Neurosurgeons who place needles and drills through a small hole in the skull need the planned path held still for them, without a frame screwed to the head. They need a surgical navigation robot on a cart: a powered arm that aims an instrument guide, a tracking camera that finds markers on the scalp, and a screen and keyboard. It is rolled to the table, made to stand firmly, and cleared away afterwards.

It works in operating theatres, is wiped with disinfectant and gets splashed. The guide must come apart for cleaning. If the mains fails, the arm must go on holding; if all power fails, it must not fall. People push the cart and lean on it.

This is a premium product: accuracy comes before cost. The maker has a general equipment shop with machining, sheet metal, welding, painting and assembly, and ordinary suppliers of castings, forgings, mouldings, printed parts, extrusions, electronics and drives.

| Need | Target or limit |
|---|---|
| Volume | 50 a year |
| Payload at the tool flange | 5 kg |
| Guide held for a whole procedure | up to 650 mm from the arm's shoulder |
| Repeatability at the guide | 0.2 mm |
| Joint speed | 180°/s |
| Side play of a 2 mm instrument, 100 mm beyond the guide | 0.25 mm either way |
| Cart on the floor, without monitor | 850 x 1,050 mm |
| Cabinet top | at most 1,050 mm high |
| Doorway, monitor fitted | 1,100 mm |
| Mass of everything | 230 kg |
| Camera height | at least 1,650 mm |
| Hand leaning on the top | 200 N |
| Supply | 230 V, 1,000 W |
| Insulation between arm and guide | 8 mm creepage, IEC 60601-1 |
| Tool flange | ISO 9409-1-50-4-M6 |
| Monitor | VESA 100, 3.2 kg |
| Camera | 164 x 54 x 46 mm, 0.4 kg, 1/4-20 thread |
| Disc drive | 5.25 inch, SFF-8551 |

**Design reasoning**

**What has to stay still**

The guide is light. The hard part is holding it within 0.2 mm at the end of a long lever, next to people who lean, push and spill. The governing cases are the arm stretched level with 5 kg, a long hold with the guide alone, and loss of power in either.

**Camera off the cart**

A mast on the cart would save a base. But the arm's shoulder lies 990 mm above the floor and its elbow can rise to 1,415 mm, straight into the view of a camera above the cabinet. The camera would also shake with the arm. So it gets a rolling stand of its own and one cable to the cart.

**Six axes in two joint sizes**

Five axes can aim a line. The sixth leaves the guide's roll free, so the controller can choose a pose that keeps the arm out of the camera's view. The links are 425 and 392.3 mm long.

One joint size throughout would be simpler. The large reducer weighs 2.05 kg and the small one 0.70 kg, so large ones in the wrist would add 4 kg at about 0.85 m, or 34 N m at the shoulder. Three large and three small joints it is.

- Base: it turns about an upright axis and carries no weight torque.
- Shoulder: an estimated 77 N m stretched level with the guide, and 122 N m with 5 kg. The joint gives 67 N m rated and 150 N m peak.
- Elbow: 5 kg at 0.518 m is 25 N m, and the forearm and wrist bring it to an estimated 46 N m, under 67.
- Wrist 1: 5 kg at 125 mm is 6.1 N m, plus about 1.1 N m for the last joint, against 7.8 rated and 28 peak.
- Wrist 2: 5 kg at 82 mm is 4.0 N m.
- Wrist 3: a centred load asks nothing.

The large motor gives 1.4 N m at 12 A. At its 17 A peak, 1.4 x 17/12 x 101 is 200 N m before losses, so the 150 takes an efficiency of 75%. A cold or fast reducer may give less, so the peak has to be worked out from its maker's curves. At 3,100 rpm the 101:1 reducer turns at 184°/s.

**A hollow joint that knows its own angle**

Strain wave reducers with crossed rollers have little backlash and a hollow shaft, so the loom runs inside the arm. But one arc minute of reducer error is 0.19 mm at 650 mm, nearly the whole allowance. Each joint therefore has a magnetic ring on its output as well as an encoder on the motor.

A friction brake strong enough to hold would need room and current. Instead a sprung pin drops between the four arms of a star wheel on the rotor. At full speed a gap passes in 4 ms and the pin needs 2.5. A dry clutch behind the wheel slips at an estimated 195 to 280 N m at a large joint, which stays above the 122 N m load. It is meant to spare the reducer, but lies above the joint's 150 N m peak: the reducer's momentary limit must be shown to be higher still, or the spring made weaker.

**Castings, tubes and flanges**

A base housing milled from solid would start as a 120 x 132 x 124 mm block, 5.3 kg of aluminium, for walls 4 mm thick. The arm needs 350 housings and elbows a year in four shapes: enough for sand patterns, too few for dies. They are A356, with seal and pilot seats milled. The shapes need fillets and machining stock.

The upper arm is 6061 tube, 86 x 3.5 mm. Adding 5 kg at full stretch puts a mean 36 N m on its 293 mm length, a bend of 0.20 mrad, or 0.14 mm at the flange. The guide's weight is a fraction of that and is constant. Output flanges are 7075, turned. Caps are printed in PA12, which needs no mould.

**Guiding a 2 mm needle**

One bush has a 14 mm land. With 0.1 mm of play the needle would wander 0.78 mm at 100 mm. Two bushes at the ends of a sleeve put the outer ends of their lands 105 mm apart. Counting 0.03 mm of play in their seats, the wander is 0.065 + 0.13 x 102/105 = 0.19 mm. The bushes are hardened 420 steel and slip out for cleaning.

A 10 mm laminate disc, a ceramic pin and cupped laminate bushes insulate the guide. The shortest path, from a screw head over its cup's lip to the adapter's neck, is about 8.6 mm even with the cup's plug missing.

**A cabinet sized by its control box**

The bought control box is 525 mm wide over its mounting bars and stands in the 530 mm between the frame's beams. That sets a 600 mm cabinet. Transformer and battery supply stand in front of it, and the computer sits on a shelf above them.

The arm can't stand on a thin cover. A 20 mm aluminium plate on four posts carries it, 120 mm from the nearest post. The frame is welded steel. Lower panels hook over screw heads and are screwed from above. The top cover is thermoformed ABS with 1.5° of draft: one cheap tool makes the wide arc. Two steel hoops under it bear a leaning hand. The cover overhangs the panels by 3 mm at the sides and 4 mm at the rear, so spills drip off outside.

**Standing firm**

Castors alone would let the cart creep, so four M16 feet jack it up. With the arm stretched over the rear, 122 N m less 23.4 kg x 9.81 x 0.110 m leaves 97 N m to tip it. The cart's 162 kg at 0.415 m holds with 660 N m, if its weight is central.

The camera's stand must not go over at a touch. With 345 mm legs and 5 mm walls it would weigh 22.5 kg, and in its worst pose 17 N at camera height would tip it, (49 − 17) N m / 1.84 m. So its legs are 450 mm long and its iron base is cast 8 mm thick. That puts about 32.4 kg at 0.296 m from the tipping edge, and it takes 42 N, (94 − 17) N m / 1.84 m.

**Hinges that can't be left unlocked**

Clamp levers on the stand would drop the camera if someone forgot them. Two friction hinges are set at the works and moved by force. Disc springs press 1,520 N on two faces at 33 mm mean radius; at a friction of 0.25 that is 25 N m, against an estimated 17. Five springs in series give 1.75 mm of travel, so 0.1 mm of wear costs about 6% of the force, not 30%.

**Power and cables**

Mains passes an isolation transformer and a battery supply, which keeps the drives holding when the mains fails. One loom with 48 V and a data pair runs through the joints, with slack turns for their twist. The monitor's leads hang in a loop.

**Building and servicing**

Each joint is built as a cartridge and screwed into its housing. The links are joined, the loom threaded, and boards and caps go on last. The arm is bolted from below and pinned, so it comes off as one calibrated unit. The upper side panels follow, since they cover the way to its bolts. Two doors reach the electrical units.

**Check against the brief**

- Volume: met; the only large tools are patterns and one forming tool.
- Payload 5 kg: missed as a continuous rating. It can be moved within the joints' peaks, but stretched level it exceeds the shoulder's rating, and a load whose centre stands more than about 15 mm off the flange can exceed wrist 1's. Wrist 1 must be larger, and the shoulder needs a reducer and motor rated for 122 N m plus what the load's stand-off, that wrist and the brakes named below add.
- Long hold: to be tested; the estimate allows the guide alone out to 750 mm.
- Repeatability: to be tested.
- Speed: to be tested under load, since 180°/s takes 3,030 of the motor's 3,100 rpm. The drive supply gives 600 W, or about 550 with the control box held to 700. That allows 67 N m at full speed, 210 W before losses, in one large joint at a time. The stronger shoulder's 122 N m would take 383 W before losses, so its full speed under that load is to be tested too.
- Instrument play: met, 0.19 mm either way.
- Cleaning: met, the guide comes apart by hand.
- Floor size: met, 756 x 910 mm over feet and handles, with the drawer shut and the monitor's bracket unscrewed.
- Cabinet top: met, 912 mm.
- Doorway: met, about 950 mm with the arm folded over the cabinet.
- Mass: not shown; an estimated 214 kg leaves 16 kg for the brakes and larger drives that the arm still needs. These have to be chosen, and everything weighed.
- Camera height: met, 1,840 mm as set; the hinges can lower it.
- Pushing the cart: not shown; on castors its wheels can stand 368 mm apart, so the force that tips it has to be worked out from its true centre of mass.
- Leaning hand: a hoop sees at most 115 MPa of its steel's 235; the cover between supports is to be tested.
- Supply: not shown; the sum comes within 6 W of the limit, on assumed efficiencies. Control box and computer could take 900 W, which is 1,053 W at the plug with a usual 90% for the battery supply and 95% for the transformer. So the controller holds the box to 700 W, and (700 + 150) / (0.90 x 0.95) is 994 W. It holds it lower while the battery recharges; losses and recharging are to be measured, and the box's limit set to suit.
- Creepage: met, about 8.6 mm.
- Standard interfaces: met, with four M6 on a 50 mm circle, VESA 100, a 1/4-20 camera screw and SFF-8551 holes.
- Splashes and disinfectant: to be tested.
- Mains failure: the battery holds the arm; its running time is to be tested.
- All power lost: missed during a hold, since the guide can sink before the pins catch the arm; the clutches' grip is to be tested.
- Cost: not costed.

Weak spots remain. If the drives die too, a joint can turn 0.9° before its pin catches, which is 10 mm at 650 mm for the shoulder alone. An ordered stop first lays each rotor against its pin, which can move the guide as far. That is too far with a needle in the skull: each joint also needs a spring-closed friction brake on its rotor, shut whenever the guide is held still and left shut by a stop, and the longer housing and coil current that it takes. The model that follows has neither these brakes nor the larger wrist 1 and shoulder drive, and can't be released without them. There are no torque sensors, so contact is judged from motor current, and no hard stops. Near people the controller caps the arm's speed, at a value that measured contact forces have yet to set. It also limits each joint to one turn either way and remembers the count without power, so that no loom is wound up. About 42 N at camera height can still tip the stand in its worst pose; the stability tests of IEC 60601-1 have to show whether that is enough. If it isn't, the stand needs longer legs or a heavier base.

design.py (build123d, millimetres) builds the pieces and their assembly, and ends with product, the parts list, where each made piece names the folder of its shop programs. Its other words: bodies: what moves as one, the first standing still; joins: how the copies of a body hold; joints: a tree, each at 0 in the pose drawn; stops: copies that meet at the end of a range; couples: gears, screws, belts and cables; cables: drawn only; order: each copy with the way it comes from, and how far; show: about six seconds of the product at work; yearly: how many are made in a year; spec: the ratings, loads, sizes and flows of such a product; drives: what moves each axis; tools: tool points with their payload. Part 1 of 5:

FILE: design.py
"""Neurosurgical navigation robot: a cart with a six-axis arm and instrument guide, and a tracking camera on its own stand."""

from collections import defaultdict
from dataclasses import dataclass
from math import asin, atan2, cos, degrees, hypot, pi, radians, sin, sqrt, tan

from build123d import *


# ================================================================ sizes: standard parts
PITCH = {2: 0.4, 2.5: 0.45, 3: 0.5, 4: 0.7, 5: 0.8, 6: 1, 8: 1.25, 10: 1.5, 12: 1.75, 16: 2}
CORE = {2: 1.6, 2.5: 2.05, 3: 2.5, 4: 3.3, 5: 4.2, 6: 5, 8: 6.8, 10: 8.5, 12: 10.2, 16: 14}
CLEAR = {2.5: 2.9, 3: 3.4, 4: 4.5, 5: 5.5, 6: 6.6, 8: 9, 10: 11}
CAP_HEAD = {2.5: (4.5, 2), 3: (5.5, 2.5), 4: (7, 3), 5: (8.5, 4), 6: (10, 5), 8: (13, 6), 10: (16, 8)}  # ISO 4762: head, key
BUTTON_HEAD = {3: (5.7, 2), 4: (7.6, 2.5), 5: (9.5, 3), 6: (10.5, 4)}  # ISO 7380: head, key
SUNK_HEAD = 2.24  # ISO 10642: head over thread
STANDOFF_THREAD = 6
DRILL_POINT = 118
LEAD = 0.5  # lead-in chamfer
SLIP = 0.04  # play of a spigot in its socket
BOND = 0.04  # play of a bonded seat
PIN_FIT, DOWEL = 0.02, {3: 8, 4: 10}  # a dowel is so much tight in one piece and free in the other; lengths of those in the arm

# ================================================================ sizes: arm
BASE_TO_SHOULDER, UPPER_ARM, FOREARM, WRIST_OFFSET, WRIST_TO_FLANGE = 89.2, 425, 392.3, 109.2, 82.3
POSE = dict(base=-8, shoulder=-2, elbow=128.5, wrist_lean=2.5, tool_yaw=-4, tool_roll=-10)
MOUTH = 4  # from a joint's output face back to its housing
CAST_WALL, CAST_FILLET, CAST_STOCK = 4, 3, 2
RIM_TILT = 14  # the cap sits on a slanted rim
GASKET, GASKET_SQUEEZED = 1, 0.8
CAP_SEAT = 6  # from the rim up to the heads of the cap's screws
GEAR_FRONT, GEAR_FLANGE_FRONT, GEAR_RATIO = 3, 12, 101
RING_WIDTH = 3.5  # bright rim of the output flange
LIP_END, SEAL_AT, SEAL_WIDTH, SEAL_HEIGHT = 7.6, 4.5, 3, 4  # a lip seal sits in the housing's mouth and runs on the output flange
BAND, BAND_STRETCH = 1.3, 0.012  # rubber band over the radial screws; it is made smaller than its seat
SUNK = 0.3  # heads of radial screws lie this far under the round face
COVER_PLATE, BOARD = 5, 1.6
FLAT_WALL, PLUG_GAP = 1.2, 1.2  # a flat on the brake cover lets the plugs of motor and loom pass: the wall behind it, and the room under them
FLOAT_FIT = 0.02  # play of the rotor bearing's outer ring, which floats: the reducer alone locates the rotor along its axis
SOLENOID_H, BRAKE_PIN_OUT, BRAKE_STROKE = 7, 3.3, 2.5
STAR_ARMS, STAR_FILLET = 4, 2  # at full speed a gap passes in 4 ms, and the pin is right in after 2.5
WAVE_GAP, CLUTCH_LINING, CLUTCH_PLATE, HUB_SCREWS = 1.5, 0.5, 0.8, 6  # dry slip clutch between star wheel and rotor
CODE_DISC, READER_D, READER_BODY, READER_LUG, READER_SCREW_AT = 0.2, 5, 6.4, 1.5, 6  # motor encoder
RING_HUB, RING_T, RING_SCREW_ANGLE = 3, 1.6, 215  # output encoder's magnet ring
POLE_WIDTH, TRACKS_APART, CHIP_H, CHIP_GAP = 1.28, 3.6, 1.2, 0.5  # iC-MU
CAP_ANGLE, COVER_ANGLE, POST_ANGLE = 60, 30, 90  # first of three screws each, from the side stub
BEND, THIN_LEAD, THIN_LOOP = 3.1, 1, 22  # cables' bend radius over their diameter; leads of brake and encoder, and how far their loops hang
BRAKE_ANGLE, READER_ANGLE, PLUG_ANGLE, LOOM_ANGLE, WRISTS_ANGLE = 180, 120, 15, 135, 232


@dataclass(frozen=True)
class Joint:
    """One size of joint. z runs from the output face back to the cap; the side stub points along +x."""

    name: str
    barrel: float  # housing: outside
    axis: float  # z of the side stub's axis
    rim: float  # z of the slanted rim on the barrel's axis
    top: float  # z of the cap's top
    cap_edge: float  # radius of the cap's edge
    cap_wall: float
    stub: float  # stub or link that takes an output flange: outside
    reach: float  # from the barrel's axis to the stub's end
    socket: float  # its bore
    play: float  # of the spigot in it
    spigot: float  # length of the output flange's spigot
    radial_z: float  # from the socket's end to its radial screws
    radial_n: int
    radial_length: int
    m: float  # thread of the gear's and the radial screws
    small_m: float  # thread of the cover's, board's and cap's screws
    lobe_r: float  # bosses for the cap's screws: place and radius
    lobe: float
    web: float  # thickness of the wall that carries the gear
    notch: float  # in it, for the motor's leads as the drive goes in
    seal: float  # bore of the lip seal
    floor: float  # output flange: under the screw heads, and their pocket
    pocket: float
    gear_size: int  # hollow strain wave unit
    gear_flange: float
    gear_seat: float
    gear_pcd: float
    gear_n: int
    gear_body: float
    gear_end: float
    gear_bore: float
    gear_shaft: float
    out_d: float
    out_pcd: float
    in_d: float
    in_pcd: float
    in_end: float
    stator: float  # frameless motor
    stack: float
    coil: float
    stator_rim: float
    stator_bore: float
    rotor_bore: float
    rotor_z: float
    case: float  # motor case: outside, flange thickness, radius of its rear screws
    case_flange: float
    post_r: float
    rotor_bearing: tuple  # bore, outside, width
    tube_bearing: tuple
    tube_bore: float
    star: tuple  # root radius, tip radius, thickness, width of an arm
    wave: tuple  # wave spring of its slip clutch: width, thickness, waves, newtons
    solenoid: tuple  # body, thread of its nose, pin
    pin_r: float
    disc_r: float  # of clutch plate and code disc
    pole_pairs: int  # magnet ring: on its master track; its diameter; where its chip lies
    ring_d: float
    chip_angle: float
    standoff: float
    board: float
    plug_r: float  # radius at which the plugs hang under the board, and how far down they reach
    plug_h: float
    loom: float  # diameters of the loom, and of each of the motor's three leads
    lead: float
    rated: float
    peak: float

    seal_seat = property(lambda j: j.seal + 2 * SEAL_HEIGHT)
    mouth_bore = property(lambda j: j.seal_seat - 0.6)
    seat = property(lambda j: j.gear_seat + j.case_flange)
    web_end = property(lambda j: j.seat + j.web)
    stack_z = property(lambda j: j.rotor_z + 2)
    coil_room = property(lambda j: j.stator - 2 * j.stator_rim + 1)
    wall_z = property(lambda j: j.stack_z + j.stack + j.coil + 1)
    case_end = property(lambda j: j.wall_z + j.rotor_bearing[2] + 1)
    cover_z = property(lambda j: j.case_end - 1.5)
    cover_bore = property(lambda j: 2 * j.star[1] + 2.6)
    star_z = property(lambda j: j.case_end - 1 + WAVE_GAP)
    hub_end = property(lambda j: j.star_z + j.star[2] + CLUTCH_LINING)
    ceiling = property(lambda j: j.case_end + 6)
    cover_top = property(lambda j: j.ceiling + COVER_PLATE)
    boss_top = property(lambda j: j.ceiling + j.tube_bearing[2] + 1)
    board_z = property(lambda j: j.cover_top + j.standoff)
    flat_x = property(lambda j: j.cover_bore / 2 + FLAT_WALL)
    flat_z = property(lambda j: j.board_z - j.plug_h - PLUG_GAP)
    tube = property(lambda j: j.tube_bearing[0])
    tube_ground = property(lambda j: j.tube - 0.02)  # it slides through its bearing, so that the joint comes apart
    hub_pilot = property(lambda j: j.tube + 3)
    tube_end = property(lambda j: j.board_z - CHIP_H - CHIP_GAP)
    chip_r = property(lambda j: j.pole_pairs * POLE_WIDTH / pi - TRACKS_APART / 2)
    reader_r = property(lambda j: j.disc_r - 1.5)
    socket_r = property(lambda j: j.plug_r - 0.5)
    lead_z = property(lambda j: j.wall_z - 2)
    lead_hole = property(lambda j: 3 * j.lead + 3)
    band = property(lambda j: j.spigot + 0.5)


LARGE = Joint(
    name="Large", barrel=120, axis=66, rim=112.5, top=134, cap_edge=12, cap_wall=2.5,
    stub=116, reach=72, socket=108, play=0.14, spigot=11, radial_z=6.8, radial_n=8, radial_length=12,
    m=4, small_m=3, lobe_r=54.5, lobe=4.5, web=9, notch=14, seal=108, floor=4.5, pocket=92,
    gear_size=25, gear_flange=115, gear_seat=21, gear_pcd=102, gear_n=12, gear_body=90, gear_end=48.5, gear_bore=29, gear_shaft=35,
    out_d=76, out_pcd=57, in_d=42, in_pcd=35.5, in_end=54.5,
    stator=85, stack=13, coil=5.5, stator_rim=2.2, stator_bore=63, rotor_bore=53, rotor_z=58.5,
    case=94, case_flange=4, post_r=44, rotor_bearing=(50, 65, 7), tube_bearing=(20, 32, 7), tube_bore=17,
    star=(29, 39, 1.5, 5), wave=(2.2, 0.6, 5, 160), solenoid=(13, 8, 4), pin_r=35, disc_r=32, pole_pairs=64, ring_d=56, chip_angle=255,
    standoff=12, board=108, plug_r=51, plug_h=17.6, loom=5, lead=2, rated=67, peak=150)
WRIST = Joint(
    name="Wrist", barrel=78, axis=46.7, rim=78.5, top=106, cap_edge=7, cap_wall=2,
    stub=76, reach=48, socket=68, play=0.06, spigot=8, radial_z=4.2, radial_n=6, radial_length=10,
    m=3, small_m=2.5, lobe_r=34, lobe=4, web=8, notch=10, seal=67, floor=4, pocket=42,
    gear_size=14, gear_flange=74, gear_seat=19, gear_pcd=64, gear_n=8, gear_body=54, gear_end=45, gear_bore=14, gear_shaft=18,
    out_d=45, out_pcd=34, in_d=27, in_pcd=20.5, in_end=51.5,
    stator=50, stack=8, coil=4, stator_rim=1.6, stator_bore=35, rotor_bore=28, rotor_z=52.5,
    case=58, case_flange=3, post_r=26.3, rotor_bearing=(25, 37, 7), tube_bearing=(12, 21, 5), tube_bore=10,
    star=(15.5, 22.5, 1, 3.5), wave=(1.7, 0.3, 4, 36), solenoid=(10, 6, 3), pin_r=20.5, disc_r=17, pole_pairs=32, ring_d=30, chip_angle=300,
    standoff=8, board=70, plug_r=32, plug_h=9.8, loom=3, lead=1.2, rated=7.8, peak=28)


@dataclass(frozen=True)
class Tube:
    """An arm tube, and the spigots that it is screwed onto."""

    d: float
    wall: float
    bore: float
    shoulder: float  # from the joint's axis to the tube's end
    m: float
    screw: int
    lap: float = 20
    screw_at: float = 7
    n: int = 8


UPPER_TUBE = Tube(d=86, wall=3.5, bore=79.5, shoulder=66, m=4, screw=10)
FORE_TUBE = Tube(d=75, wall=3, bore=69.5, shoulder=64, m=3, screw=8)
SPIGOT_WALL, TUBE_BAND = 6, 13
FORE_RING = 4  # bright ring between forearm tube and wrist
UPPER_TUBE_LENGTH = UPPER_ARM - 2 * UPPER_TUBE.shoulder
FORE_TUBE_LENGTH = FOREARM - FORE_TUBE.shoulder - FORE_RING - WRIST.reach
ELBOW_AXIS = LARGE.reach + WRIST.axis + WRIST.reach - WRIST_OFFSET  # from the elbow's socket to the forearm's axis
ELBOW_SKIRT, ELBOW_DOME = 16, 85
ARM_BASE_D, ARM_BASE_FLANGE, ARM_BASE_PCD, ARM_BASE_SCREW, ARM_BASE_PIN, ARM_CABLE_HOLE = 149, 11, 132, 8, 8, 60
BASE_SEAL, BASE_GAP = (5, ARM_BASE_FLANGE), 3.2  # foam ring, squeezed into the gap between arm base and top cover
ARM_BASE_H = BASE_TO_SHOULDER - LARGE.axis
FLANGE_H = WRIST_TO_FLANGE - WRIST.axis
FLANGE_D, FLANGE_STEP, FLANGE_PCD, FLANGE_RECESS, FLANGE_PIN = 63, 6.5, 50, 31.5, 6  # ISO 9409-1-50-4-M6
FLANGE_ROOM, FLANGE_ROOM_DEPTH, TOOL_SOCKET_Z = 56, 19, 14
TOOL_SOCKET_D, TOOL_SOCKET_PITCH = 8, 1  # IEC 61076-2-104
TOOL_SUPPLY, TOOL_SUPPLY_X = (12.1, 17.5, 8.6), 10

# ================================================================ sizes: instrument guide
INSULATOR_T, INSULATOR_RECESS, PILOT_DEPTH = 10, 25, 5  # no creepage path from the arm's metal to the guide is under the 8 mm of IEC 60601-1
ADAPTER_H, ADAPTER_NECK, ADAPTER_LENGTH, ADAPTER_SEAT, ADAPTER_SCALLOP = 20, 32, 80, 6, 16
INSULATING_BUSH = (8, ADAPTER_SEAT + INSULATOR_T - 0.5)  # round each of the adapter's screws: its shank
CUP_D, CUP_BORE, CUP_FLOOR, CUP_H = 13, 11.2, 4, 17  # and its cup, which stands 5 above the screw's head and is plugged
CUP_WASHER = (6.4, 11, 1.6)  # ISO 7092; the screws are tightened to 3 N m, which presses the laminate with 40 MPa
TOOL_PIN_IN = 6  # in flange and adapter
SHANK_D, SHANK_LENGTH, SHANK_FLAT, FLAT_ENDS = 16, 45, 7, (6, 40)  # the flat stops short, so that slack screws still keep the holder in
KNOB_ANGLE, KNOB_Z = 55, (44, 66)
GUIDE_PIN, GUIDE_PIN_R, GUIDE_PIN_IN = 4, 12, 6  # sets the holder's roll
HOLDER_D, HOLDER_LENGTH, HOLDER_FLATS, GUIDE_AT = 52, 72, 44, 50
SLEEVE_D, SLEEVE_HEAD, SLEEVE_HEAD_LENGTH, SLEEVE_THREAD, SLEEVE_PITCH = 20, 30, 42, 16, 1.5
SLEEVE_SEAT, SLEEVE_STEP = 39, 17  # the holder's bore is stepped, so that the sleeve goes in from one side only
BUSH_D, BUSH_LENGTH, BUSH_HEAD, BUSH_HEAD_H, GUIDE_BORE = 10, 14, 14, 5, 2.1  # for 2 mm drills and needles
FUNNEL_D, FUNNEL_ANGLE = 5, 60  # at both ends of a bush
PROBE_D, PROBE_LENGTH, PROBE_SCREW_AT = 2, 225, 8
SLEEVE_LOW, SLEEVE_TOP = -HOLDER_FLATS / 2 - SLEEVE_HEAD_LENGTH, 36
NUT_D, NUT_H, NUT_THREAD, NUT_LIP_BORE = 26, 21, 16, 10.5
NUT_ROOM = SLEEVE_TOP + BUSH_HEAD_H + 0.2 - HOLDER_FLATS / 2  # under the lip that keeps the upper bush in

# ================================================================ sizes: cart
WIDTH, DEPTH, SEAM_Z, TOP_Z = 600, 800, 669, 912
FRAME_Z, BEAM, BEAM_WALL, BEAM_X, BEAM_Y = 85, 40, 4, 285, 385
BEAM_TOP, PANEL_GAP = FRAME_Z + BEAM, 2  # the panels hang from the deck, and the gap takes up the frame's scatter
PANEL_Z = BEAM_TOP + PANEL_GAP
WELL_X, WELL_Y = BEAM_X - BEAM / 2, BEAM_Y - BEAM / 2
FOOT_X, FOOT_Y, EAR_R, PAD_D, FOOT_THREAD, FOOT_TOP, FOOT_HEX_TOP = 338, 415, 28, 80, 16, 212, 50
KNOB_D, KNOB_H, KNOB_HUB, KNOB_Z0 = 46, 32, 28, 190
CASTOR_X, CASTOR_Y, CASTOR_WHEEL, CASTOR_TRAIL, CASTOR_PLATE, CASTOR_HOLES = 210, 332, 63, 26, 60, 46
FLOOR_T, SHELF_T, SHELF_Z, DECK_T, SIDE_PLATE_T, POST_WALL, PAD_T = 6, 3, 400, 4, 6, 2, 12
TUBE_CORNER = 2  # inside the square tubes
FLOOR_TOP, DECK_TOP = FRAME_Z + FLOOR_T, SEAM_Z + DECK_T
POST_X, POST_Y = WELL_X - BEAM / 2, (-WELL_Y + BEAM / 2, 30, WELL_Y - BEAM / 2)
SHEET, BEND_R, LIP = 1.5, 1.5, 26
EDGE_BREAK = 0.3  # the cut edges of panels, doors, drawer and floor are brushed off so far
SIDE_X = WIDTH / 2 - SHEET
SHOULDER_R, SHOULDER_X = 25, 284  # rounded edges of top cover and end panels, and where they begin
SHOULDER_END, HOOD_EAVE = WIDTH / 2 + 3, 4  # they overhang the side panels, and the cover overhangs the rear panel, so that what is spilt drips off outside
SHOULDER_ANGLE = degrees(asin((SHOULDER_END - SHOULDER_X) / SHOULDER_R))
END_SCREWS, SIDE_SCREWS, END_LIP, SIDE_HALF = (-250, 250), (-340, 340), 262, 389.5
END_PEGS, SIDE_PEGS, PEG, PEG_SLOT, PANEL_SWING = (-200, 200), (-280, 280), 6, (14, 10.5), 4  # a panel's foot hooks over two screw heads
HOOD_Z, HOOD_WALL, HOOD_ARC, HOOD_NOSE, HOOD_TAIL = SEAM_Z + 2, 3, 850, 55, 30
HOOD_DRAFT = 1.5
HOOD_GAP, SEAL_WASHER_T, SEAL_WASHER_SQUEEZED = 0.8, 1, 0.85  # to the upper side panels; rubber washers that keep liquids out
SHOULDER_DROP = SHOULDER_R - sqrt((SHOULDER_R - HOOD_WALL) ** 2 - (SHOULDER_END - SHOULDER_X) ** 2) + HOOD_GAP  # the upper side panels go in under the cover's edge
SHOULDER_SEAL, SHOULDER_SEAL_X = 5, (294, SIDE_X + 1.3)  # foam strip under each shoulder, into which the upper panel's edge presses
DECK_SEAL, DECK_SEAL_SQUEEZE = (4, 3), 1  # foam strip round the deck's edge, against which the lower panels' lips are drawn
DRAIN, DRAINS = 8, [(-120, -345), (120, -345), (-245, -160), (245, -160), (0, 20), (-120, 345), (120, 345)]  # in the floor, beside the electrical units
HOOD_SCREWS = [(-180, 90), (180, 90), (-180, 330), (20, 330)]
HOOP_D, HOOP_WALL, HOOP_X, HOOP_R, HOOP_H, HOOP_AT = 16, 1.5, 262, 40, 218, [(-140, 887), (-280, 851)]  # bear a hand that leans on the cover
ARM_PLATE_T, HOOD_STANDOFF = 20, 8
ARM_PLATE_Z = TOP_Z - HOOD_WALL - HOOD_STANDOFF
POST_TOP = ARM_PLATE_Z - ARM_PLATE_T - PAD_T
ARM_AT = (132, 305)
STOP_AT = (-320, 785)  # in the left upper panel: next to the keyboard, and below the arm's sweep
RECESS_W, RECESS_Z, RECESS_R, RECESS_BEVEL, BEVEL_ANGLE = 424, (683, 759), 6, 4, 30
SURROUND_T, SURROUND_BEVEL, SURROUND_LAP = 10, 15, 7  # the wide bevel at the opening's top and sides runs on in a frame glued behind the cover
TUNNEL_Y, TUNNEL_LENGTH, TUNNEL_SCREWS = -383, 370, (90, 330)
DRAWER_Z, DRAWER_H, DRAWER_LENGTH = 691, 30, 350
SLIDE_H, SLIDE_T, SLIDE_TRAVEL, SLIDE_SCREWS = 27, 10.3, 245, (45, 305)  # a 10 mm slide and the room that it wants
DRAWER_W = RECESS_W - 2 * SLIDE_T
DRIVE_AT, DRIVE, DRIVE_BEZEL = (-106, 596), (146, 170, 41), (148, 42)  # 5.25 inch bay
DRIVE_SCREWS, DRIVE_SCREW_SPAN = (51.4, 130.6), 139.7  # SFF-8551
BRACKET_Y, BRACKET_LENGTH, BRACKET_W = -365, 125, 162
USB_AT, USB_CUT = [(-157, 535), (-115, 535)], (22, 11)
BUTTON_AT, BUTTON_D = [(111, 598), (137, 598), (163, 598)], 16
HANDLE_Y, HANDLE_Z, HANDLE_D, HANDLE_WALL, HANDLE_OUT, HANDLE_R = (-254, 100), 712, 22, 1.5, 67, 33
ROSETTE_D, ROSETTE_T, ROSETTE_PCD, CHEEK_SCREW = 48, 4, 35, (6, 822)
DOOR_Z, DOOR_OPENING, DOOR_LAP = 345, (450, 350), 22
SIDE_DOOR_AT = (130, 355)  # in the left side, for computer, battery and transformer
FAN_AT, FAN, FAN_HOLES, INLET_AT, INLET_CUT, CAMERA_SOCKET_AT = (80, 603), 92, 82.5, (-90, 603), (27.5, 47.5), (160, 603)
PEDAL_SOCKET_AT = (200, 603)  # for the surgeon's hold-to-run foot switch
SWITCH_AT, SWITCH_HOLES, SWITCH_SHAFT, SWITCH_TURN = (-20, 603), 36, 10, 60  # main switch, between the battery supply and what it feeds
BOX_AT, BOX, BOX_DOOR = (0, 179), (475, 256, 423), (420, 320, 12)  # the arm's control box; its door comes out through the rear service door
TRANSFORMER_AT, BATTERY_AT, BATTERY, RAIL_AT = (-125, -200), (115, -160), (150, 290, 210), (-110, -30)
COMPUTER_AT, COMPUTER = (0, -170), (340, 280, 120)

# ================================================================ sizes: monitor and camera stand
POLE, POLE_WALL, POLE_FIT = 32, 2, 0.2  # all posts and the boom
TONGUE_T, TONGUE_FLAT, TONGUE_SHOULDER, TONGUE_END, PIVOT, FRICTION_T = 12, 58, 64, 86, 10, 2
EYE_D, EYE_SHANK, EYE_TANG, EYE_PLUG_BORE, LINING_BORE, SPRING_SEAT = 76, 28, 16, 17.5, 56, (25, 6)  # the stand's friction hinges
SCREEN, SCREEN_T, SCREEN_HEADING, SCREEN_TILT, VESA = (450, 288), 45, 63, 3, 100
SWIVEL_AT, SWIVEL_Z, SWIVEL_H, SWIVEL_D, SWIVEL_DEPTH = (-476, 44), 745, 50, 56, 44
SWIVEL_FOOT, SWIVEL_SCREWS, SWIVEL_STOP_R = (100, 12), (76, 28), 25
STOP_COLLAR, STOP_NOSE = (40, 5), (12, 28)  # on the monitor's post
CRANK, CRANK_Z, CRANK_R, TILT_Z = 120, (822, 985), 64, 1119  # the monitor's post
EAR_T, EAR_OUT, EAR_H, EAR_W, EAR_TAIL, EAR_STOP, EAR_PIN = 3, 40, 120, 62, 34, (25, 15), 5
MONITOR_LEADS = [(6, 19.5), (3.5, 24.5)]  # video and supply: diameter, and place behind the post's axis
MONITOR_TIES = (60, 35)  # from the lower and the upper bend of the post
STAND_AT, STAND_HEADING, LEG_HEADING = (-1262, 115), 30, 47
STAND_Z, STAND_WALL, STAND_DRAFT, LEG_R, LEG_BOSS = 70, 8, 3, 450, 28  # long legs and thick walls keep the stand from tipping
LEG_ROWS = [(60, 112, 76), (250, 74, 68), (LEG_R, 50, 43)]  # place, width, height
STAND_DISC, HUB_W, HUB_H, HUB_DRAFT = (150, 82), 134, 192, 2
HUB_BOSS, HUB_BOSS_DEPTH, HUB_BORE_DEPTH = 52, 62, 45
STAND_CASTOR_WHEEL, STAND_CASTOR_TRAIL = 60, 22
KNUCKLE_T, KNUCKLE_COVER, KNUCKLE_SOCKET = 44, 80, 42
STOP_R, STOP_PIN, STOP_PIN_IN, STOP_SLOT, SWING = 20, 8, 9, 9, 36  # a pin in a curved slot ends each hinge's swing
LOWER_PIVOT, LOWER_SOCKET, LOWER_RANGE = (-16, 1022), (16, -92), (-20, SWING - 20)
UPPER_LEAN, UPPER_BEND, UPPER_R, UPPER_STRAIGHTS = 9, 7.5, 1200, (185, 125)
TOP_SOCKET, TOP_DISC, BOOM_RANGE, BUFFER_AT = (-78, -44), 55, (-24, SWING - 24), (26, 90)
BOOM_RISE, BOOM_BEND, BOOM_R, BOOM_STRAIGHTS = 22.5, 13, 1100, (200, 92)
COLLAR_D, COLLAR_H, COLLAR_SPIGOT, NECK_D, NECK_IN, NECK_LENGTH = 36, 22, 24, 18, 40, 296
HEAD_W, HEAD_H, HEAD_PAN, HEAD_LAP = 24, 26, 60, 22
PAN_LOCK_X, PAN_LOCK_THREAD, PAN_LOCK_LENGTH = 40, 12, 35
CAMERA, CAMERA_PAN, LENS_BASE = (164, 54, 46), 42, 120
TIE_W, TIE_T, CAMERA_CABLE, TIE_Z = 3.6, 1.2, 5, (400, 780)
CABLE_BEHIND, POST_TIE = POLE / 2 + 3, 125

UP = (Align.CENTER, Align.CENTER, Align.MIN)
DOWN = (Align.CENTER, Align.CENTER, Align.MAX)
FLIP = Rot(180, 0, 0)


# ================================================================ features
def polar(r, angle):
    return r * cos(radians(angle)), r * sin(radians(angle))


def facing(origin, way, x=None):
    """A place whose z points that way."""
    return Location(Plane(origin=origin, z_dir=way, x_dir=x))


def circle(r, z, n, start=0, down=False):
    """n places on a bolt circle."""
    return [Pos(*polar(r, start + 360 * k / n), z) * (FLIP if down else Location()) for k in range(n)]


def around(r, z, n, start=0):
    """n places on a round face, each pointing outward."""
    return [Rot(0, 0, start + 360 * k / n) * facing((r, 0, z), (1, 0, 0), (0, 0, 1)) for k in range(n)]


def grid(xs, ys, z=0, down=False):
    return [Pos(x, y, z) * (FLIP if down else Location()) for x in xs for y in ys]


def both(v):
    return -v, v


def within(frame, places):
    return [frame * place for place in places]


def lifted(places, by):
    return [place * Pos(0, 0, by) for place in places]


@dataclass(frozen=True)
class Holes:
    """Like holes; each place's z points out of the metal. kind: "drill", "ream" or "tap" (d is then the thread)."""

    places: list
    d: float
    depth: float
    kind: str = "drill"
    blind: bool = False
    sink: float = 0  # countersink, 90 degrees
    counter: tuple = ()  # counterbore: diameter, depth
    fine: float = 0  # pitch of a fine thread

    @property
    def pitch(self):
        return self.fine or PITCH.get(self.d, 0)

    @property
    def drill(self):
        return {"drill": self.d, "ream": round(20 * (self.d - 0.15)) / 20, "tap": self.d - self.fine if self.fine else CORE.get(self.d)}[self.kind]

    @property
    def drilled(self):
        """Depth of the drill's full diameter."""
        return self.depth + self.blind * {"drill": 0, "ream": 1, "tap": 2 * self.pitch}[self.kind]


def section(*points):
    """Half section of a round piece, on the XZ plane. A point is (radius, z), or (radius, z, chamfer)."""
    corners = []
    for before, point, after in zip(points[-1:] + points, points, points[1:] + points[:1]):
        at = Vector(*point[:2])
        corners += [at + (Vector(*n[:2]) - at).normalized() * point[2] for n in (before, after)] if len(point) > 2 else [at]
    return Plane.XZ * Face(Wire.make_polygon(corners))


def rounded(*points):
    """A flat outline. A point is (x, y), or (x, y, radius)."""
    face = Face(Wire.make_polygon([p[:2] for p in points]))
    for x, y, r in (p for p in points if len(p) > 2):
        face = face.fillet_2d(r, [face.vertices().sort_by_distance((x, y, 0))[0]])
    return face if face.normal_at().Z > 0 else -face


def folded(points, t=SHEET, r=BEND_R):
    """Section of a sheet with square bends. One face follows the points; the metal lies on their left."""
    path = [Vector(*p) for p in points]
    ways = [(b - a).normalized() for a, b in zip(path, path[1:])]
    lefts = [Vector(-w.Y, w.X) * t for w in ways]
    one, other = [points[0]], [tuple(path[0] + lefts[0])[:2]]
    for k, at in enumerate(path[1:-1]):
        to_left = ways[k].cross(ways[k + 1]).Z > 0
        one.append((at.X, at.Y, r + t * to_left))
        other.append((*tuple(at + lefts[k] + lefts[k + 1])[:2], r + t * (not to_left)))
    return rounded(*one, points[-1], tuple(path[-1] + lefts[-1])[:2], *other[::-1])


def bore(*groups):
    """Cuts holes in the piece that is being built."""
    for h in groups:
        points = [(0, 1)]
        if h.sink:
            points += [(h.sink / 2 + 1, 1), (h.d / 2, (h.d - h.sink) / 2)]
        elif h.counter:
            points += [(h.counter[0] / 2, 1), (h.counter[0] / 2, -h.counter[1]), (h.d / 2, -h.counter[1])]
        else:
            points += [(h.d / 2, 1)]
        if h.blind:
            points += [(h.d / 2, -h.depth)] + [(h.drill / 2, -h.depth), (h.drill / 2, -h.drilled)] * (h.kind != "drill")
            points += [(0, -h.drilled - h.drill / 2 / tan(radians(DRILL_POINT / 2)))]
        else:
            points += [(h.d / 2, -h.depth - 0.5), (0, -h.depth - 0.5)]
        cutter = Solid.revolve(section(*points), 360, Axis.Z)
        with Locations(*h.places):
            add(cutter, mode=Mode.SUBTRACT)


def break_edges(sheet, size, t=SHEET, open_holes=False):
    """Chamfers the sheet that is being built on both faces: outline, openings, and round holes if they stay open. With no size it is the blank as cut."""
    across = lambda edge: edge.geom_type == GeomType.LINE and abs(edge.length - t) < 0.001
    if size:
        cut = [face for face in sheet.faces() if any(map(across, face.edges()))]
        chamfer([edge for face in cut for edge in face.edges() if not across(edge) and (open_holes or not edge.is_closed)], size)


def thread(place, d, length, male=False, pitch=None):
    """A thread that runs from the place along its -z, as the product lists it."""
    return {"male": male, "d": d, "pitch": pitch or PITCH[d], "from": list(place.position), "to": list((place * Pos(0, 0, -length)).position)}


def threads(*groups):
    return [thread(place, h.d, h.depth, pitch=h.pitch) for h in groups if h.kind == "tap" for place in h.places]


def ring(inside, outside, z0, z1, edge=0.0):
    """A plain ring with broken edges."""
    corners = [(inside / 2, z0), (outside / 2, z0), (outside / 2, z1), (inside / 2, z1)]
    with BuildPart() as part:
        revolve(section(*[(*c, edge) if edge else c for c in corners]), Axis.Z)
    return part.part


# ================================================================ standard parts
def key_socket(z, across_flats, depth):
    with BuildSketch(Plane.XY.offset(z)) as key:
        RegularPolygon(across_flats / 2, 6, major_radius=False)
    extrude(key.sketch, -depth, mode=Mode.SUBTRACT)


def make_cap_screw(d, length, low=False):
    (head, key), high = CAP_HEAD[d], d - low
    with BuildPart() as screw:
        revolve(section((0, -length), (d / 2, -length, 0.6 * PITCH[d]), (d / 2, 0), (head / 2, 0), (head / 2, high, 0.1 * d), (0, high)), Axis.Z)
        key_socket(high, key - 0.5 * low, 0.55 * high)
    return screw.part


def make_button_screw(d, length):
    head, key = BUTTON_HEAD[d]
    with BuildPart() as screw:
        with BuildSketch(Plane.XZ):
            with BuildLine():
                Polyline((0.21 * head, 0.55 * d), (0, 0.55 * d), (0, -length), (0.38 * d, -length), (d / 2, 0.12 * d - length), (d / 2, 0), (head / 2, 0), (head / 2, 0.08 * d))
                RadiusArc((head / 2, 0.08 * d), (0.21 * head, 0.55 * d), -0.6 * head)
            make_face()
        revolve()
        key_socket(0.55 * d, key, 0.33 * d)
    return screw.part


def make_sunk_screw(d, length):
    head = SUNK_HEAD * d
    with BuildPart() as screw:
        revolve(section((0, -length), (d / 2, -length, 0.1 * d), (d / 2, (d - head) / 2), (head / 2, 0), (0, 0)), Axis.Z)
        key_socket(0, {3: 2, 4: 2.5, 10: 6}[d], 0.44 * d)
    return screw.part


def make_set_screw(d, length):
    with BuildPart() as screw:
        revolve(section((0, -length), (d / 2, -length, 0.6 * PITCH[d]), (d / 2, 0), (0, 0)), Axis.Z)
        key_socket(0, d / 2, 0.39 * length)
    return screw.part


def make_thumb_screw(d, length):
    """DIN 653, knurled head of 4 d."""
    with BuildPart() as screw:
        revolve(section((0, -length), (d / 2, -length, 0.5), (d / 2, 0), (d, 0), (d, 0.6 * d), (2 * d, 0.6 * d, 0.5), (2 * d, 1.6 * d, 0.5), (0, 1.6 * d)), Axis.Z)
        with Locations(*circle(2.1 * d, 0.6 * d, 12)):
            Cylinder(0.25 * d, d, align=UP, mode=Mode.SUBTRACT)
    return screw.part


def make_dowel(d, length):
    with BuildPart() as pin:
        revolve(section((0, 0), (d / 2, 0, 0.1 * d), (d / 2, length, 0.1 * d), (0, length)), Axis.Z)
    return pin.part


def make_nut(d, across_flats, height, collar=0.0):
    with BuildPart() as nut:
        with BuildSketch():
            RegularPolygon(across_flats / 2, 6, major_radius=False)
        extrude(amount=height)
        if collar:
            with Locations((0, 0, height)):
                Cone(across_flats / 2 - 0.5, across_flats / 2 - 1.6, collar, align=UP)
        Hole(d / 2)
    return nut.part


def make_clinch_nut():
    with BuildPart() as nut:
        revolve(section((2, -0.9), (2.7, -0.9), (2.7, 0), (3.95, 0), (3.95, 2), (2, 2)), Axis.Z)
    return nut.part


def make_stud(d, length):
    with BuildPart() as stud:
        revolve(section((0, 0), (d / 2, 0), (d / 2, length, 0.6), (0, length)), Axis.Z)
    return stud.part


def make_weld_stud():
    """ISO 13918 PT, M5 x 16: it is welded on without a mark on the far side."""
    with BuildPart() as stud:
        revolve(section((0, 0), (3.25, 0), (3.25, 1, 0.25), (2.25, 1), (2.25, 2), (2.5, 2), (2.5, 16, LEAD), (0, 16)), Axis.Z)
    return stud.part


def make_flange_nut():
    """DIN 6923, M5. The teeth under its flange are left off"""
    with BuildPart() as nut:
        add(make_nut(5, 8, 5))
        revolve(section((2.5, 0), (5.9, 0), (5.9, 1), (4, 1.8), (2.5, 1.8)), Axis.Z)
    return nut.part


WASHER_T, HINGE_DISCS = 2, 5  # the stand's hinges have so many disc springs in series
DISC_SPRINGS = {"Disc spring": (1.1, 1.2),  # thickness, and height as pressed: DIN 2093 A 20, 1520 N, 1.55 high when free
                "Monitor disc spring": (0.8, 0.94)}  # DIN 2093 B 20, 750 N, 1.35 high when free


def make_disc_spring(t, pressed):
    with BuildPart() as disc:
        revolve(section((10, 0), (10, t), (5.1, pressed), (5.1, pressed - t)), Axis.Z)
    return disc.part


def make_wave_spring(j):
    """As pressed between the rotor bearing's inner ring and the star wheel; 1 higher when free."""
    width, t, waves, _ = j.wave
    inside, rise = j.rotor_bearing[0] / 2 + 0.1, (WAVE_GAP + 0.08 - t) / 2
    edge = lambda r: Edge.make_spline([(*polar(r, a), rise - 0.04 + rise * cos(radians(waves * a))) for a in range(0, 360, 5)], periodic=True)
    with BuildPart() as spring:
        extrude(Face.make_surface_from_curves(edge(inside), edge(inside + width)), t, dir=(0, 0, 1))
    return spring.part


def make_bearing_ring(size, outer):
    """One ring of a ball bearing. The outer one carries the seals, and the balls that run in the inner one's track"""
    inside, outside, width = size
    split = inside + 0.32 * (outside - inside)
    with BuildPart() as part:
        add(ring(split + 0.1, outside, 0, width, 0.4) if outer else ring(inside, split, 0, width, 0.4))
        with Locations((0, 0, width / 2)):
            Torus(split / 2 + width / 8, width / 4 + (-0.025 if outer else 0.025), mode=Mode.ADD if outer else Mode.SUBTRACT)
    return part.part


def make_standoff(d, length):
    with BuildPart() as post:
        with BuildSketch():
            RegularPolygon({2.5: 5, 3: 5.5, 4: 7}[d] / 2, 6, major_radius=False)
        extrude(amount=length)
        Cylinder(d / 2, STANDOFF_THREAD, align=DOWN)
        with Locations((0, 0, length)):
            Hole(d / 2, STANDOFF_THREAD)
    return post.part


def make_lip_seal(j):
    """Its thin lip is drawn as it stands when free; on the flange it drags 0.6 N m in a large joint and 0.2 in a wrist."""
    track, seat = j.seal / 2, j.seal_seat / 2 + 0.075
    with BuildPart() as seal:
        revolve(section((track + 0.7, 0), (seat, 0), (seat, SEAL_WIDTH, 0.2), (seat - 1.2, SEAL_WIDTH), (seat - 1.2, 0.8), (track + 1.1, 0.8), (track + 0.3, 2), (track - 0.2, 1.7)), Axis.Z)
    return seal.part


def make_band(d, width):
    """Its edge at z = 0 thins out over the casting's fillet."""
    inside, outside = d * (1 - BAND_STRETCH) / 2, d / 2 + BAND
    with BuildPart() as part:
        revolve(section((d / 2 + 0.7, 0), (outside, 0, 0.3), (outside, width, 0.3), (inside, width, 0.3), (inside, 2.5)), Axis.Z)
    return part.part


# ================================================================ joints: bought units
def gear_screws(j, z):
    """They leave room between two of them for the notch in the housing's web."""
    return circle(j.gear_pcd / 2, z, j.gear_n, PLUG_ANGLE + 180 / j.gear_n, down=True)


def gear_flange_holes(j):
    return Holes(gear_screws(j, GEAR_FLANGE_FRONT), j.m + 0.5, j.gear_seat - GEAR_FLANGE_FRONT)


def output_screws(j, z):
    return circle(j.out_pcd / 2, z, j.gear_n, 180 / j.gear_n, down=True)


def output_dowel(j, z):
    return circle(j.out_pcd / 2, z, 1, 90, down=True)


def gear_output_holes(j):
    return [Holes(output_screws(j, 0), j.m, 1.5 * j.m, "tap"), Holes(output_dowel(j, 0), j.m + PIN_FIT, 1.5 * j.m, "ream")]


def gear_input_holes(j):
    return Holes(circle(j.in_pcd / 2, j.in_end, HUB_SCREWS, 30), 3, 4.5, "tap")


def roller_track(j, play):
    """Square section of the crossed rollers' track, standing on its corner."""
    r, z, half = j.out_d / 2 + 0.2, 9, j.gear_size / 9 + 1 + play
    return section((r - half, z), (r, z - half), (r + half, z), (r, z + half))


def make_gear_housing(j):
    """Outer race, rear cover and the hat-shaped flexspline."""
    race, teeth, rear = j.out_d / 2 + 0.45, j.gear_size * 1.27, j.gear_end - 4
    with BuildPart() as housing:
        revolve(section((race, GEAR_FRONT), (j.gear_body / 2, GEAR_FRONT, 0.8), (j.gear_body / 2, GEAR_FLANGE_FRONT), (j.gear_flange / 2, GEAR_FLANGE_FRONT),
                        (j.gear_flange / 2, j.gear_seat, LEAD), (j.gear_body / 2, j.gear_seat), (j.gear_body / 2, j.gear_end, 0.8), (j.gear_shaft / 2 + 0.45, j.gear_end),
                        (j.gear_shaft / 2 + 0.45, rear), (teeth - 0.8, rear), (teeth - 0.8, j.gear_seat), (teeth, j.gear_seat), (teeth, rear), (race, rear)), Axis.Z)
        revolve(roller_track(j, 0.05), Axis.Z, mode=Mode.SUBTRACT)
        bore(gear_flange_holes(j))
    return housing.part


def make_gear_output(j):
    """Inner race, front cover and the circular spline."""
    teeth, back = j.gear_size * 1.27 + 0.1, j.gear_seat + 10
    with BuildPart() as output:
        revolve(section((j.gear_shaft / 2 + 0.45, 0), (j.out_d / 2, 0, LEAD), (j.out_d / 2, back), (teeth, back), (teeth, j.gear_seat - 1), (j.gear_shaft / 2 + 0.45, j.gear_seat - 1)), Axis.Z)
        revolve(roller_track(j, 0.05), Axis.Z, mode=Mode.SUBTRACT)
        bore(*gear_output_holes(j))
    return output.part


def make_gear_rollers(j):
    with BuildPart() as rollers:
        revolve(roller_track(j, 0), Axis.Z)
    return rollers.part


def make_gear_input(j):
    """Hollow input shaft with the wave generator."""
    shaft, cam, collar = j.gear_shaft / 2, j.gear_size * 1.27 - 0.9, j.gear_end + 0.4
    with BuildPart() as part:
        revolve(section((j.gear_bore / 2, 0.5), (shaft, 0.5), (shaft, j.gear_seat + 2), (cam, j.gear_seat + 2), (cam, j.gear_seat + 8), (shaft, j.gear_seat + 8),
                        (shaft, collar), (j.in_d / 2, collar), (j.in_d / 2, j.in_end, LEAD), (j.gear_bore / 2, j.in_end)), Axis.Z)
        bore(gear_input_holes(j))
    return part.part


def make_stator(j):
    with BuildPart() as stack:
        add(ring(j.stator_bore, j.stator, j.stack_z, j.stack_z + j.stack, 0.4))
        with Locations((0, 0, j.stack_z)), PolarLocations(j.stator_bore / 2, 18):
            Box(2.4, 1.2, j.stack, align=UP, mode=Mode.SUBTRACT)  # slot mouths
    return stack.part


def make_windings(j):
    inside, outside = j.stator_bore / 2 + 1.3, j.stator / 2 - j.stator_rim
    with BuildPart() as coils:
        for z, out in ((j.stack_z, -j.coil), (j.stack_z + j.stack, j.coil)):
            revolve(section((inside, z), (outside, z), (outside, z + out, 1.2), (inside, z + out, 1.2)), Axis.Z)
    return coils.part


def make_rotor(j):
    outside = j.stator_bore - 1.2
    with BuildPart() as rotor:
        add(ring(j.rotor_bore, outside, j.rotor_z, j.rotor_z + j.stack + 4, 0.4))
        with Locations((0, 0, j.rotor_z)), PolarLocations(outside / 2, 16):
            Box(3, 0.5, j.stack + 4, align=UP, mode=Mode.SUBTRACT)  # between the magnets
    return rotor.part


def make_lead_bush(j):
    return ring(3 * j.lead + 0.6, 1.03 * j.lead_hole, (j.coil_room - j.case) / 2 + 0.3, -0.6)


def make_solenoid(j):
    """Its threaded nose goes through the brake cover; z = 0 is the shoulder."""
    (outside, nose, pin), core = (d / 2 for d in j.solenoid), 3.03
    with BuildPart() as body:
        revolve(section((pin + 0.03, -COVER_PLATE), (nose, -COVER_PLATE), (nose, 0), (outside, 0), (outside, SOLENOID_H, LEAD), (0, SOLENOID_H),
                        (0, SOLENOID_H - 1), (core, SOLENOID_H - 1), (core, SOLENOID_H - 3.5 - BRAKE_STROKE), (pin + 0.03, SOLENOID_H - 3.5 - BRAKE_STROKE)), Axis.Z)
    return body.part


def make_brake_pin(j):
    """As drawn in by the coil; without current its spring pushes it between the star wheel's arms, through the wheel's whole thickness."""
    r, tip = j.solenoid[2] / 2, -COVER_PLATE - BRAKE_PIN_OUT
    with BuildPart() as pin:
        revolve(section((0, tip), (r, tip, 0.2), (r, SOLENOID_H - 3.5), (3, SOLENOID_H - 3.5), (3, SOLENOID_H - 1), (0, SOLENOID_H - 1)), Axis.Z)
    return pin.part


def make_clutch_lining(j):
    """Bonded under the clutch plate."""
    return ring(j.rotor_bearing[0] + 0.5, 2 * j.star[0], 0, CLUTCH_LINING)


def make_encoder_disc(j):
    """The hub's pilot centres it, and the hub's screws clamp it."""
    with BuildPart() as disc:
        with BuildSketch():
            Circle(j.disc_r)
            Circle((j.hub_pilot + SLIP) / 2, mode=Mode.SUBTRACT)
            with PolarLocations(j.in_pcd / 2, HUB_SCREWS, 30):
                Circle(CLEAR[3] / 2, mode=Mode.SUBTRACT)
        extrude(amount=CODE_DISC)
    return disc.part


def make_encoder_reader():
    """Its lug points away from the joint's axis, which squares it to the disc's lines."""
    body, head = (READER_D - SLIP) / 2, READER_BODY / 2
    with BuildPart() as reader:
        revolve(section((0, -COVER_PLATE - 1.5), (1.8, -COVER_PLATE - 1.5), (1.8, -COVER_PLATE), (body, -COVER_PLATE, 0.3), (body, 0), (head, 0), (head, 4), (0, 4)), Axis.Z)
        with BuildSketch():
            with Locations((READER_SCREW_AT / 2, 0)):
                SlotCenterToCenter(READER_SCREW_AT, 5)
            with Locations((READER_SCREW_AT, 0)):
                Circle(1.3, mode=Mode.SUBTRACT)
        extrude(amount=READER_LUG)
    return reader.part


def encoder_ring_hole(j):
    return Holes(around(j.tube / 2 + RING_HUB, (j.boss_top + 0.3 + j.tube_end - RING_T) / 2, 1, RING_SCREW_ANGLE), 2, RING_HUB, "tap")


def make_encoder_ring(j):
    with BuildPart() as part:
        hub, rim = j.tube / 2 + RING_HUB, j.ring_d / 2
        revolve(section((j.tube / 2, j.boss_top + 0.3, 0.3), (hub, j.boss_top + 0.3), (hub, j.tube_end - RING_T), (rim, j.tube_end - RING_T), (rim, j.tube_end), (j.tube / 2, j.tube_end)), Axis.Z)
        bore(encoder_ring_hole(j))
    return part.part


def make_encoder_chip():
    with BuildPart() as chip:
        Box(5, 5, CHIP_H, align=DOWN)
    return chip.part


# ================================================================ joints: made pieces
def socket_places(j):
    """Radial screws, in the frame of the output face."""
    return around(j.stub / 2, -j.radial_z, j.radial_n, 180 / j.radial_n)


def socket_dowel(j):
    """It clocks the link on the spigot; it is driven inward to part them."""
    return around(j.stub / 2, -j.radial_z, 1)


def socket_holes(j, frame=Location()):
    wall = (j.stub - j.socket) / 2 + 1
    return [Holes(within(frame, socket_places(j)), CLEAR[j.m], wall, sink=SUNK_HEAD * j.m + 2 * SUNK), Holes(within(frame, socket_dowel(j)), j.m + PIN_FIT, wall, "ream")]


def spigot_holes(j, depth=8, blind=False):
    """For the socket's radial screws and its dowel."""
    inward = (j.socket - j.play - j.stub) / 2
    return [Holes(lifted(socket_places(j), inward), j.m, depth, "tap", blind), Holes(lifted(socket_dowel(j), inward), j.m - PIN_FIT, depth + 0.5, "ream", blind)]


def socket_frame(j):
    """Where the previous or next joint's output face lies on a side stub."""
    return facing((j.reach, 0, j.axis), (1, 0, 0), (0, 0, 1))


def socket_room(j):
    r = j.socket / 2
    return section((0, 1), (r + LEAD + 1, 1), (r, -LEAD), (r, -j.band), (0, -j.band))


def tube_frame(t, z):
    """Where a tube's end lies on a side stub."""
    return facing((t.shoulder, 0, z), (1, 0, 0), (0, 0, 1))


def tube_places(t, z):
    return around(t.d / 2, z, t.n, 180 / t.n)


def tube_dowel(t, z, angle=0):
    return around(t.d / 2, z, 1, angle)


def tube_spigot_holes(t, frame, dowel_angle=0):
    on_spigot = lambda places: within(frame, lifted(places, (t.bore - SLIP - t.d) / 2))
    return [Holes(on_spigot(tube_places(t, t.screw_at)), t.m, SPIGOT_WALL + 0.5, "tap"),
            Holes(on_spigot(tube_dowel(t, t.screw_at, dowel_angle)), t.m - PIN_FIT, SPIGOT_WALL + 0.5, "ream")]


def tube_spigot_waste(t):
    r = (t.bore - SLIP) / 2
    return section((r, 0), (t.d, 0), (t.d, t.lap + 1), (r - LEAD - 1, t.lap + 1), (r, t.lap - LEAD))


def rim_plane(j, lift=0.0):
    return Plane(origin=(0, 0, j.rim), x_dir=(cos(radians(RIM_TILT)), 0, sin(radians(RIM_TILT))), z_dir=(-sin(radians(RIM_TILT)), 0, cos(radians(RIM_TILT)))).offset(lift)


def cap_places(j, lift=0.0):
    return [Pos(x, y, j.rim + x * tan(radians(RIM_TILT)) + lift) for x, y in (polar(j.lobe_r, CAP_ANGLE + 120 * k) for k in range(3))]


def saddle(part):
    """The edge along which a side stub meets its body."""
    return [e for e in part.edges() if e.geom_type == GeomType.BSPLINE]


def housing_outside(j, stub, reach, more=0.0):
    """Barrel and side stub, with more length at each end."""
    with BuildPart() as tee:
        with Locations((0, 0, MOUTH - more)):
            Cylinder(j.barrel / 2, j.top + 2 * more, align=UP, rotation=(0, 0, 180))
        with BuildSketch(Plane.YZ), Locations((0, j.axis)):
            Circle(stub / 2)
        extrude(amount=reach + more)
        fillet(saddle(tee.part), CAST_FILLET)
    return tee.part

def housing_core(j, stub_bore, reach, more):
    """The cored room: mouth, hole in the web, motor room with three bosses, and the way out through the stub."""
    inside, web = j.barrel / 2 - CAST_WALL, j.case / 2 - CAST_STOCK
    with BuildPart() as side:
        with BuildSketch(Plane.YZ), Locations((0, j.axis)):
            Circle(stub_bore / 2)
        extrude(amount=reach + more)
        Box(j.barrel + 2 * CAST_STOCK, j.barrel, j.web_end + 1, align=UP, mode=Mode.SUBTRACT)
    with BuildPart() as core:
        revolve(section((0, MOUTH - more), (inside, MOUTH - more), (inside, j.seat - CAST_STOCK), (web, j.seat - CAST_STOCK), (web, j.web_end),
                        (inside, j.web_end, 1), (inside, j.top + more), (0, j.top + more)).rotate(Axis.Z, 90), Axis.Z)
        add(side.part)
        for place in cap_places(j, -16):
            with Locations(place):
                Cylinder(j.lobe, j.top + more, align=UP, mode=Mode.SUBTRACT)
                Sphere(j.lobe, mode=Mode.SUBTRACT)
    return core.part


def housing_holes(j):
    return [Holes(gear_screws(j, j.seat), j.m, j.web, "tap"), Holes(cap_places(j), j.small_m, 8, "tap", blind=True)]


def lead_notch(j):
    return Holes(circle(j.case / 2, j.seat, 1, PLUG_ANGLE, down=True), j.notch, j.web)


def housing(j, tube=None):
    """A joint's housing. Its stub has a socket for an output flange, or a spigot for a tube."""
    stub, reach, way = (tube.d, tube.shoulder + tube.lap, tube.bore - 2 * SPIGOT_WALL) if tube else (j.stub, j.reach, j.socket - 2 * CAST_STOCK)
    seal, shoulder, mouth, pilot = j.seal_seat / 2, SEAL_AT + SEAL_WIDTH, j.mouth_bore / 2, j.case / 2
    with BuildPart() as part:
        add(housing_outside(j, stub, reach))
        split(bisect_by=rim_plane(j), keep=Keep.BOTTOM)
        add(housing_core(j, way, reach, 5), mode=Mode.SUBTRACT)
        revolve(section((0, MOUTH - 1), (seal + LEAD + 1, MOUTH - 1), (seal, MOUTH + LEAD), (seal, shoulder), (mouth, shoulder), (mouth, j.seat),
                        (pilot, j.seat, LEAD), (pilot, j.web_end + 0.5), (0, j.web_end + 0.5)), Axis.Z, mode=Mode.SUBTRACT)
        frame = tube_frame(tube, j.axis) if tube else socket_frame(j)
        revolve(frame * (tube_spigot_waste(tube) if tube else socket_room(j)), Axis(frame), mode=Mode.SUBTRACT)
        bore(lead_notch(j), *housing_holes(j), *(tube_spigot_holes(tube, frame) if tube else socket_holes(j, frame)))
    return part.part


def make_base_housing():
    return housing(LARGE)


def make_arm_housing():
    return housing(LARGE, UPPER_TUBE)


def make_wrist_housing():
    return housing(WRIST)


def output_flange_holes(j):
    return [Holes(output_screws(j, -j.floor), CLEAR[j.m], j.floor), Holes(output_dowel(j, -j.floor), j.m - PIN_FIT, j.floor, "ream"), *spigot_holes(j, blind=j is WRIST)]


def output_flange(j):
    spigot, track, body, tube = (j.socket - j.play) / 2, j.seal / 2, j.gear_body / 2 + 1, (j.tube_ground + BOND) / 2
    with BuildPart() as flange:
        revolve(section((tube, -j.spigot), (spigot, -j.spigot, LEAD), (spigot, 0), (j.barrel / 2, 0, 0.3), (j.barrel / 2, RING_WIDTH, 0.3), (track, RING_WIDTH),
                        (track, LIP_END, 0.8), (body, LIP_END, LEAD), (body, GEAR_FRONT - 0.5), ((j.out_d + SLIP) / 2, GEAR_FRONT - 0.5, LEAD),
                        ((j.out_d + SLIP) / 2, 0), (tube, 0, LEAD)), Axis.Z)
        add(ring(j.tube + 6, j.pocket, -j.spigot, -j.floor), mode=Mode.SUBTRACT)
        bore(*output_flange_holes(j))
    return flange.part


def make_large_output_flange():
    return output_flange(LARGE)


def make_wrist_output_flange():
    return output_flange(WRIST)


def motor_case_holes(j):
    return [Holes(gear_screws(j, j.gear_seat), CLEAR[j.m], j.case_flange),
            Holes(circle(j.post_r, j.cover_z, 3, COVER_ANGLE), j.small_m, 8.5 if j is LARGE else 5, "tap", blind=True),
            Holes(around(j.case / 2, j.lead_z, 1, PLUG_ANGLE), j.lead_hole, (j.case - j.coil_room) / 2 + 1, blind=True)]


def motor_case(j):
    outside, pilot, seat, bearing = (j.case - SLIP) / 2, (j.gear_body + SLIP) / 2, (j.stator + BOND) / 2, (j.rotor_bearing[1] + FLOAT_FIT) / 2
    with BuildPart() as case:
        revolve(section((pilot, j.gear_seat, LEAD), (j.gear_flange / 2 - 0.3, j.gear_seat), (j.gear_flange / 2 - 0.3, j.seat, 0.3), (outside, j.seat), (outside, j.cover_z, 0.3),
                        ((j.cover_bore - SLIP) / 2, j.cover_z), ((j.cover_bore - SLIP) / 2, j.case_end, 0.3), (bearing, j.case_end, LEAD),
                        (bearing, j.wall_z), (j.coil_room / 2, j.wall_z), (j.coil_room / 2, j.stack_z + j.stack), (seat, j.stack_z + j.stack),
                        (seat, j.gear_end + 0.5, LEAD), (pilot, j.gear_end + 0.5)), Axis.Z)
        bore(*motor_case_holes(j))
    return case.part


def make_large_motor_case():
    return motor_case(LARGE)


def make_wrist_motor_case():
    return motor_case(WRIST)


def rotor_hub_holes(j):
    return Holes(circle(j.in_pcd / 2, j.hub_end, HUB_SCREWS, 30), 3.2, j.hub_end - j.in_end)


def rotor_hub(j):
    cup, seat, journal = j.rotor_bore / 2 + 2, (j.rotor_bore - BOND) / 2, j.rotor_bearing[0] / 2 + 0.005
    inside, pilot, top = (j.tube + 1) / 2, j.hub_pilot / 2, j.hub_end + CLUTCH_PLATE + CODE_DISC - 0.05
    with BuildPart() as hub:
        revolve(section(((j.in_d + SLIP) / 2, j.in_end - 3, 0.3), (cup, j.in_end - 3), (cup, j.rotor_z), (seat, j.rotor_z), (seat, j.wall_z), (journal, j.wall_z),
                        (journal, j.hub_end, 0.3), (pilot, j.hub_end), (pilot, top), (inside, top), (inside, j.in_end), ((j.in_d + SLIP) / 2, j.in_end)), Axis.Z)
        bore(rotor_hub_holes(j))
    return hub.part


def make_large_rotor_hub():
    return rotor_hub(LARGE)


def make_wrist_rotor_hub():
    return rotor_hub(WRIST)


def star_wheel(j):
    """It turns on the hub's journal when the brake pin stops it at speed; its slim ring is light, and springs under the blow."""
    root, tip, t, arm = j.star
    with BuildPart() as star:
        with BuildSketch() as outline:
            Circle(root)
            with PolarLocations(root, STAR_ARMS, BRAKE_ANGLE + 180 / STAR_ARMS):
                RectangleRounded(2 * (tip - root), arm, 0.5)
            fillet([v for v in outline.vertices() if hypot(v.X, v.Y) < root + 0.01 and abs(v.Y) > 0.01], STAR_FILLET)
            Circle(j.rotor_bearing[0] / 2 + 0.15, mode=Mode.SUBTRACT)
        extrude(amount=t)
    return star.part


def make_large_star_wheel():
    return star_wheel(LARGE)


def make_wrist_star_wheel():
    return star_wheel(WRIST)


def clutch_plate(j):
    with BuildPart() as plate:
        with BuildSketch():
            Circle(j.disc_r)
            Circle(j.hub_pilot / 2 + 0.1, mode=Mode.SUBTRACT)
            with PolarLocations(j.in_pcd / 2, HUB_SCREWS, 30):
                Circle(CLEAR[3] / 2, mode=Mode.SUBTRACT)
        extrude(amount=CLUTCH_PLATE)
    return plate.part


def make_large_clutch_plate():
    return clutch_plate(LARGE)


def make_wrist_clutch_plate():
    return clutch_plate(WRIST)


def brake_cover_holes(j):
    return [Holes(circle(j.post_r, j.cover_top, 3, COVER_ANGLE), j.small_m + 0.2, j.cover_top - j.cover_z),
            Holes(circle(j.post_r, j.cover_top, 3, POST_ANGLE), j.small_m, 7.5, "tap", blind=True),
            Holes(circle(j.pin_r, j.cover_top, 1, BRAKE_ANGLE), j.solenoid[1], COVER_PLATE, "tap"),
            Holes(circle(j.reader_r, j.cover_top, 1, READER_ANGLE), READER_D, COVER_PLATE, "ream"),
            Holes(circle(j.reader_r + READER_SCREW_AT, j.cover_top, 1, READER_ANGLE), 2.5, COVER_PLATE, "tap")]


def brake_cover(j):
    bearing, outside = j.tube_bearing[1] / 2, j.case / 2 - 0.2
    with BuildPart() as cover:
        revolve(section((j.cover_bore / 2, j.cover_z, LEAD), (outside, j.cover_z), (outside, j.cover_top, 0.3), (bearing + 1.5, j.cover_top), (bearing + 1.5, j.boss_top),
                        (bearing - 1.2, j.boss_top), (bearing - 1.2, j.boss_top - 1), (bearing, j.boss_top - 1), (bearing, j.ceiling, LEAD), (j.cover_bore / 2, j.ceiling)), Axis.Z)
        with Locations((j.flat_x, 0, j.flat_z)):
            Box(j.case, j.case, j.plug_h, align=(Align.MIN, Align.CENTER, Align.MIN), mode=Mode.SUBTRACT)  # flat for the plugs
        bore(*brake_cover_holes(j))
    return cover.part


def make_large_brake_cover():
    return brake_cover(LARGE)


def make_wrist_brake_cover():
    return brake_cover(WRIST)


def make_large_cable_tube():
    return ring(LARGE.tube_bore, LARGE.tube_ground, -LARGE.spigot, LARGE.tube_end, 0.3)


def make_wrist_cable_tube():
    return ring(WRIST.tube_bore, WRIST.tube_ground, -WRIST.spigot, WRIST.tube_end, 0.3)


def small_leads(j):
    """Brake solenoid and motor encoder: the angle and place of each, its radius, its wires, and how far aside their loop goes down and comes up."""
    for angle, r, body, colours, hand in ((BRAKE_ANGLE, j.pin_r, j.solenoid[0] / 2, ("red", "black"), -1),
                                          (READER_ANGLE, j.reader_r, READER_BODY / 2, ("red", "black", "white", "green"), 1)):
        down = -body - (BEND + len(colours) / 2 - 0.4) * THIN_LEAD
        yield angle, r, body, colours, down, down + hand * (2 * BEND + len(colours)) * THIN_LEAD


def small_sockets(j):
    """Their angles. They lie under the board's edge, outside the brake cover, where a finger reaches them."""
    return [angle + degrees(asin(up / j.socket_r)) for angle, *_, up in small_leads(j)]
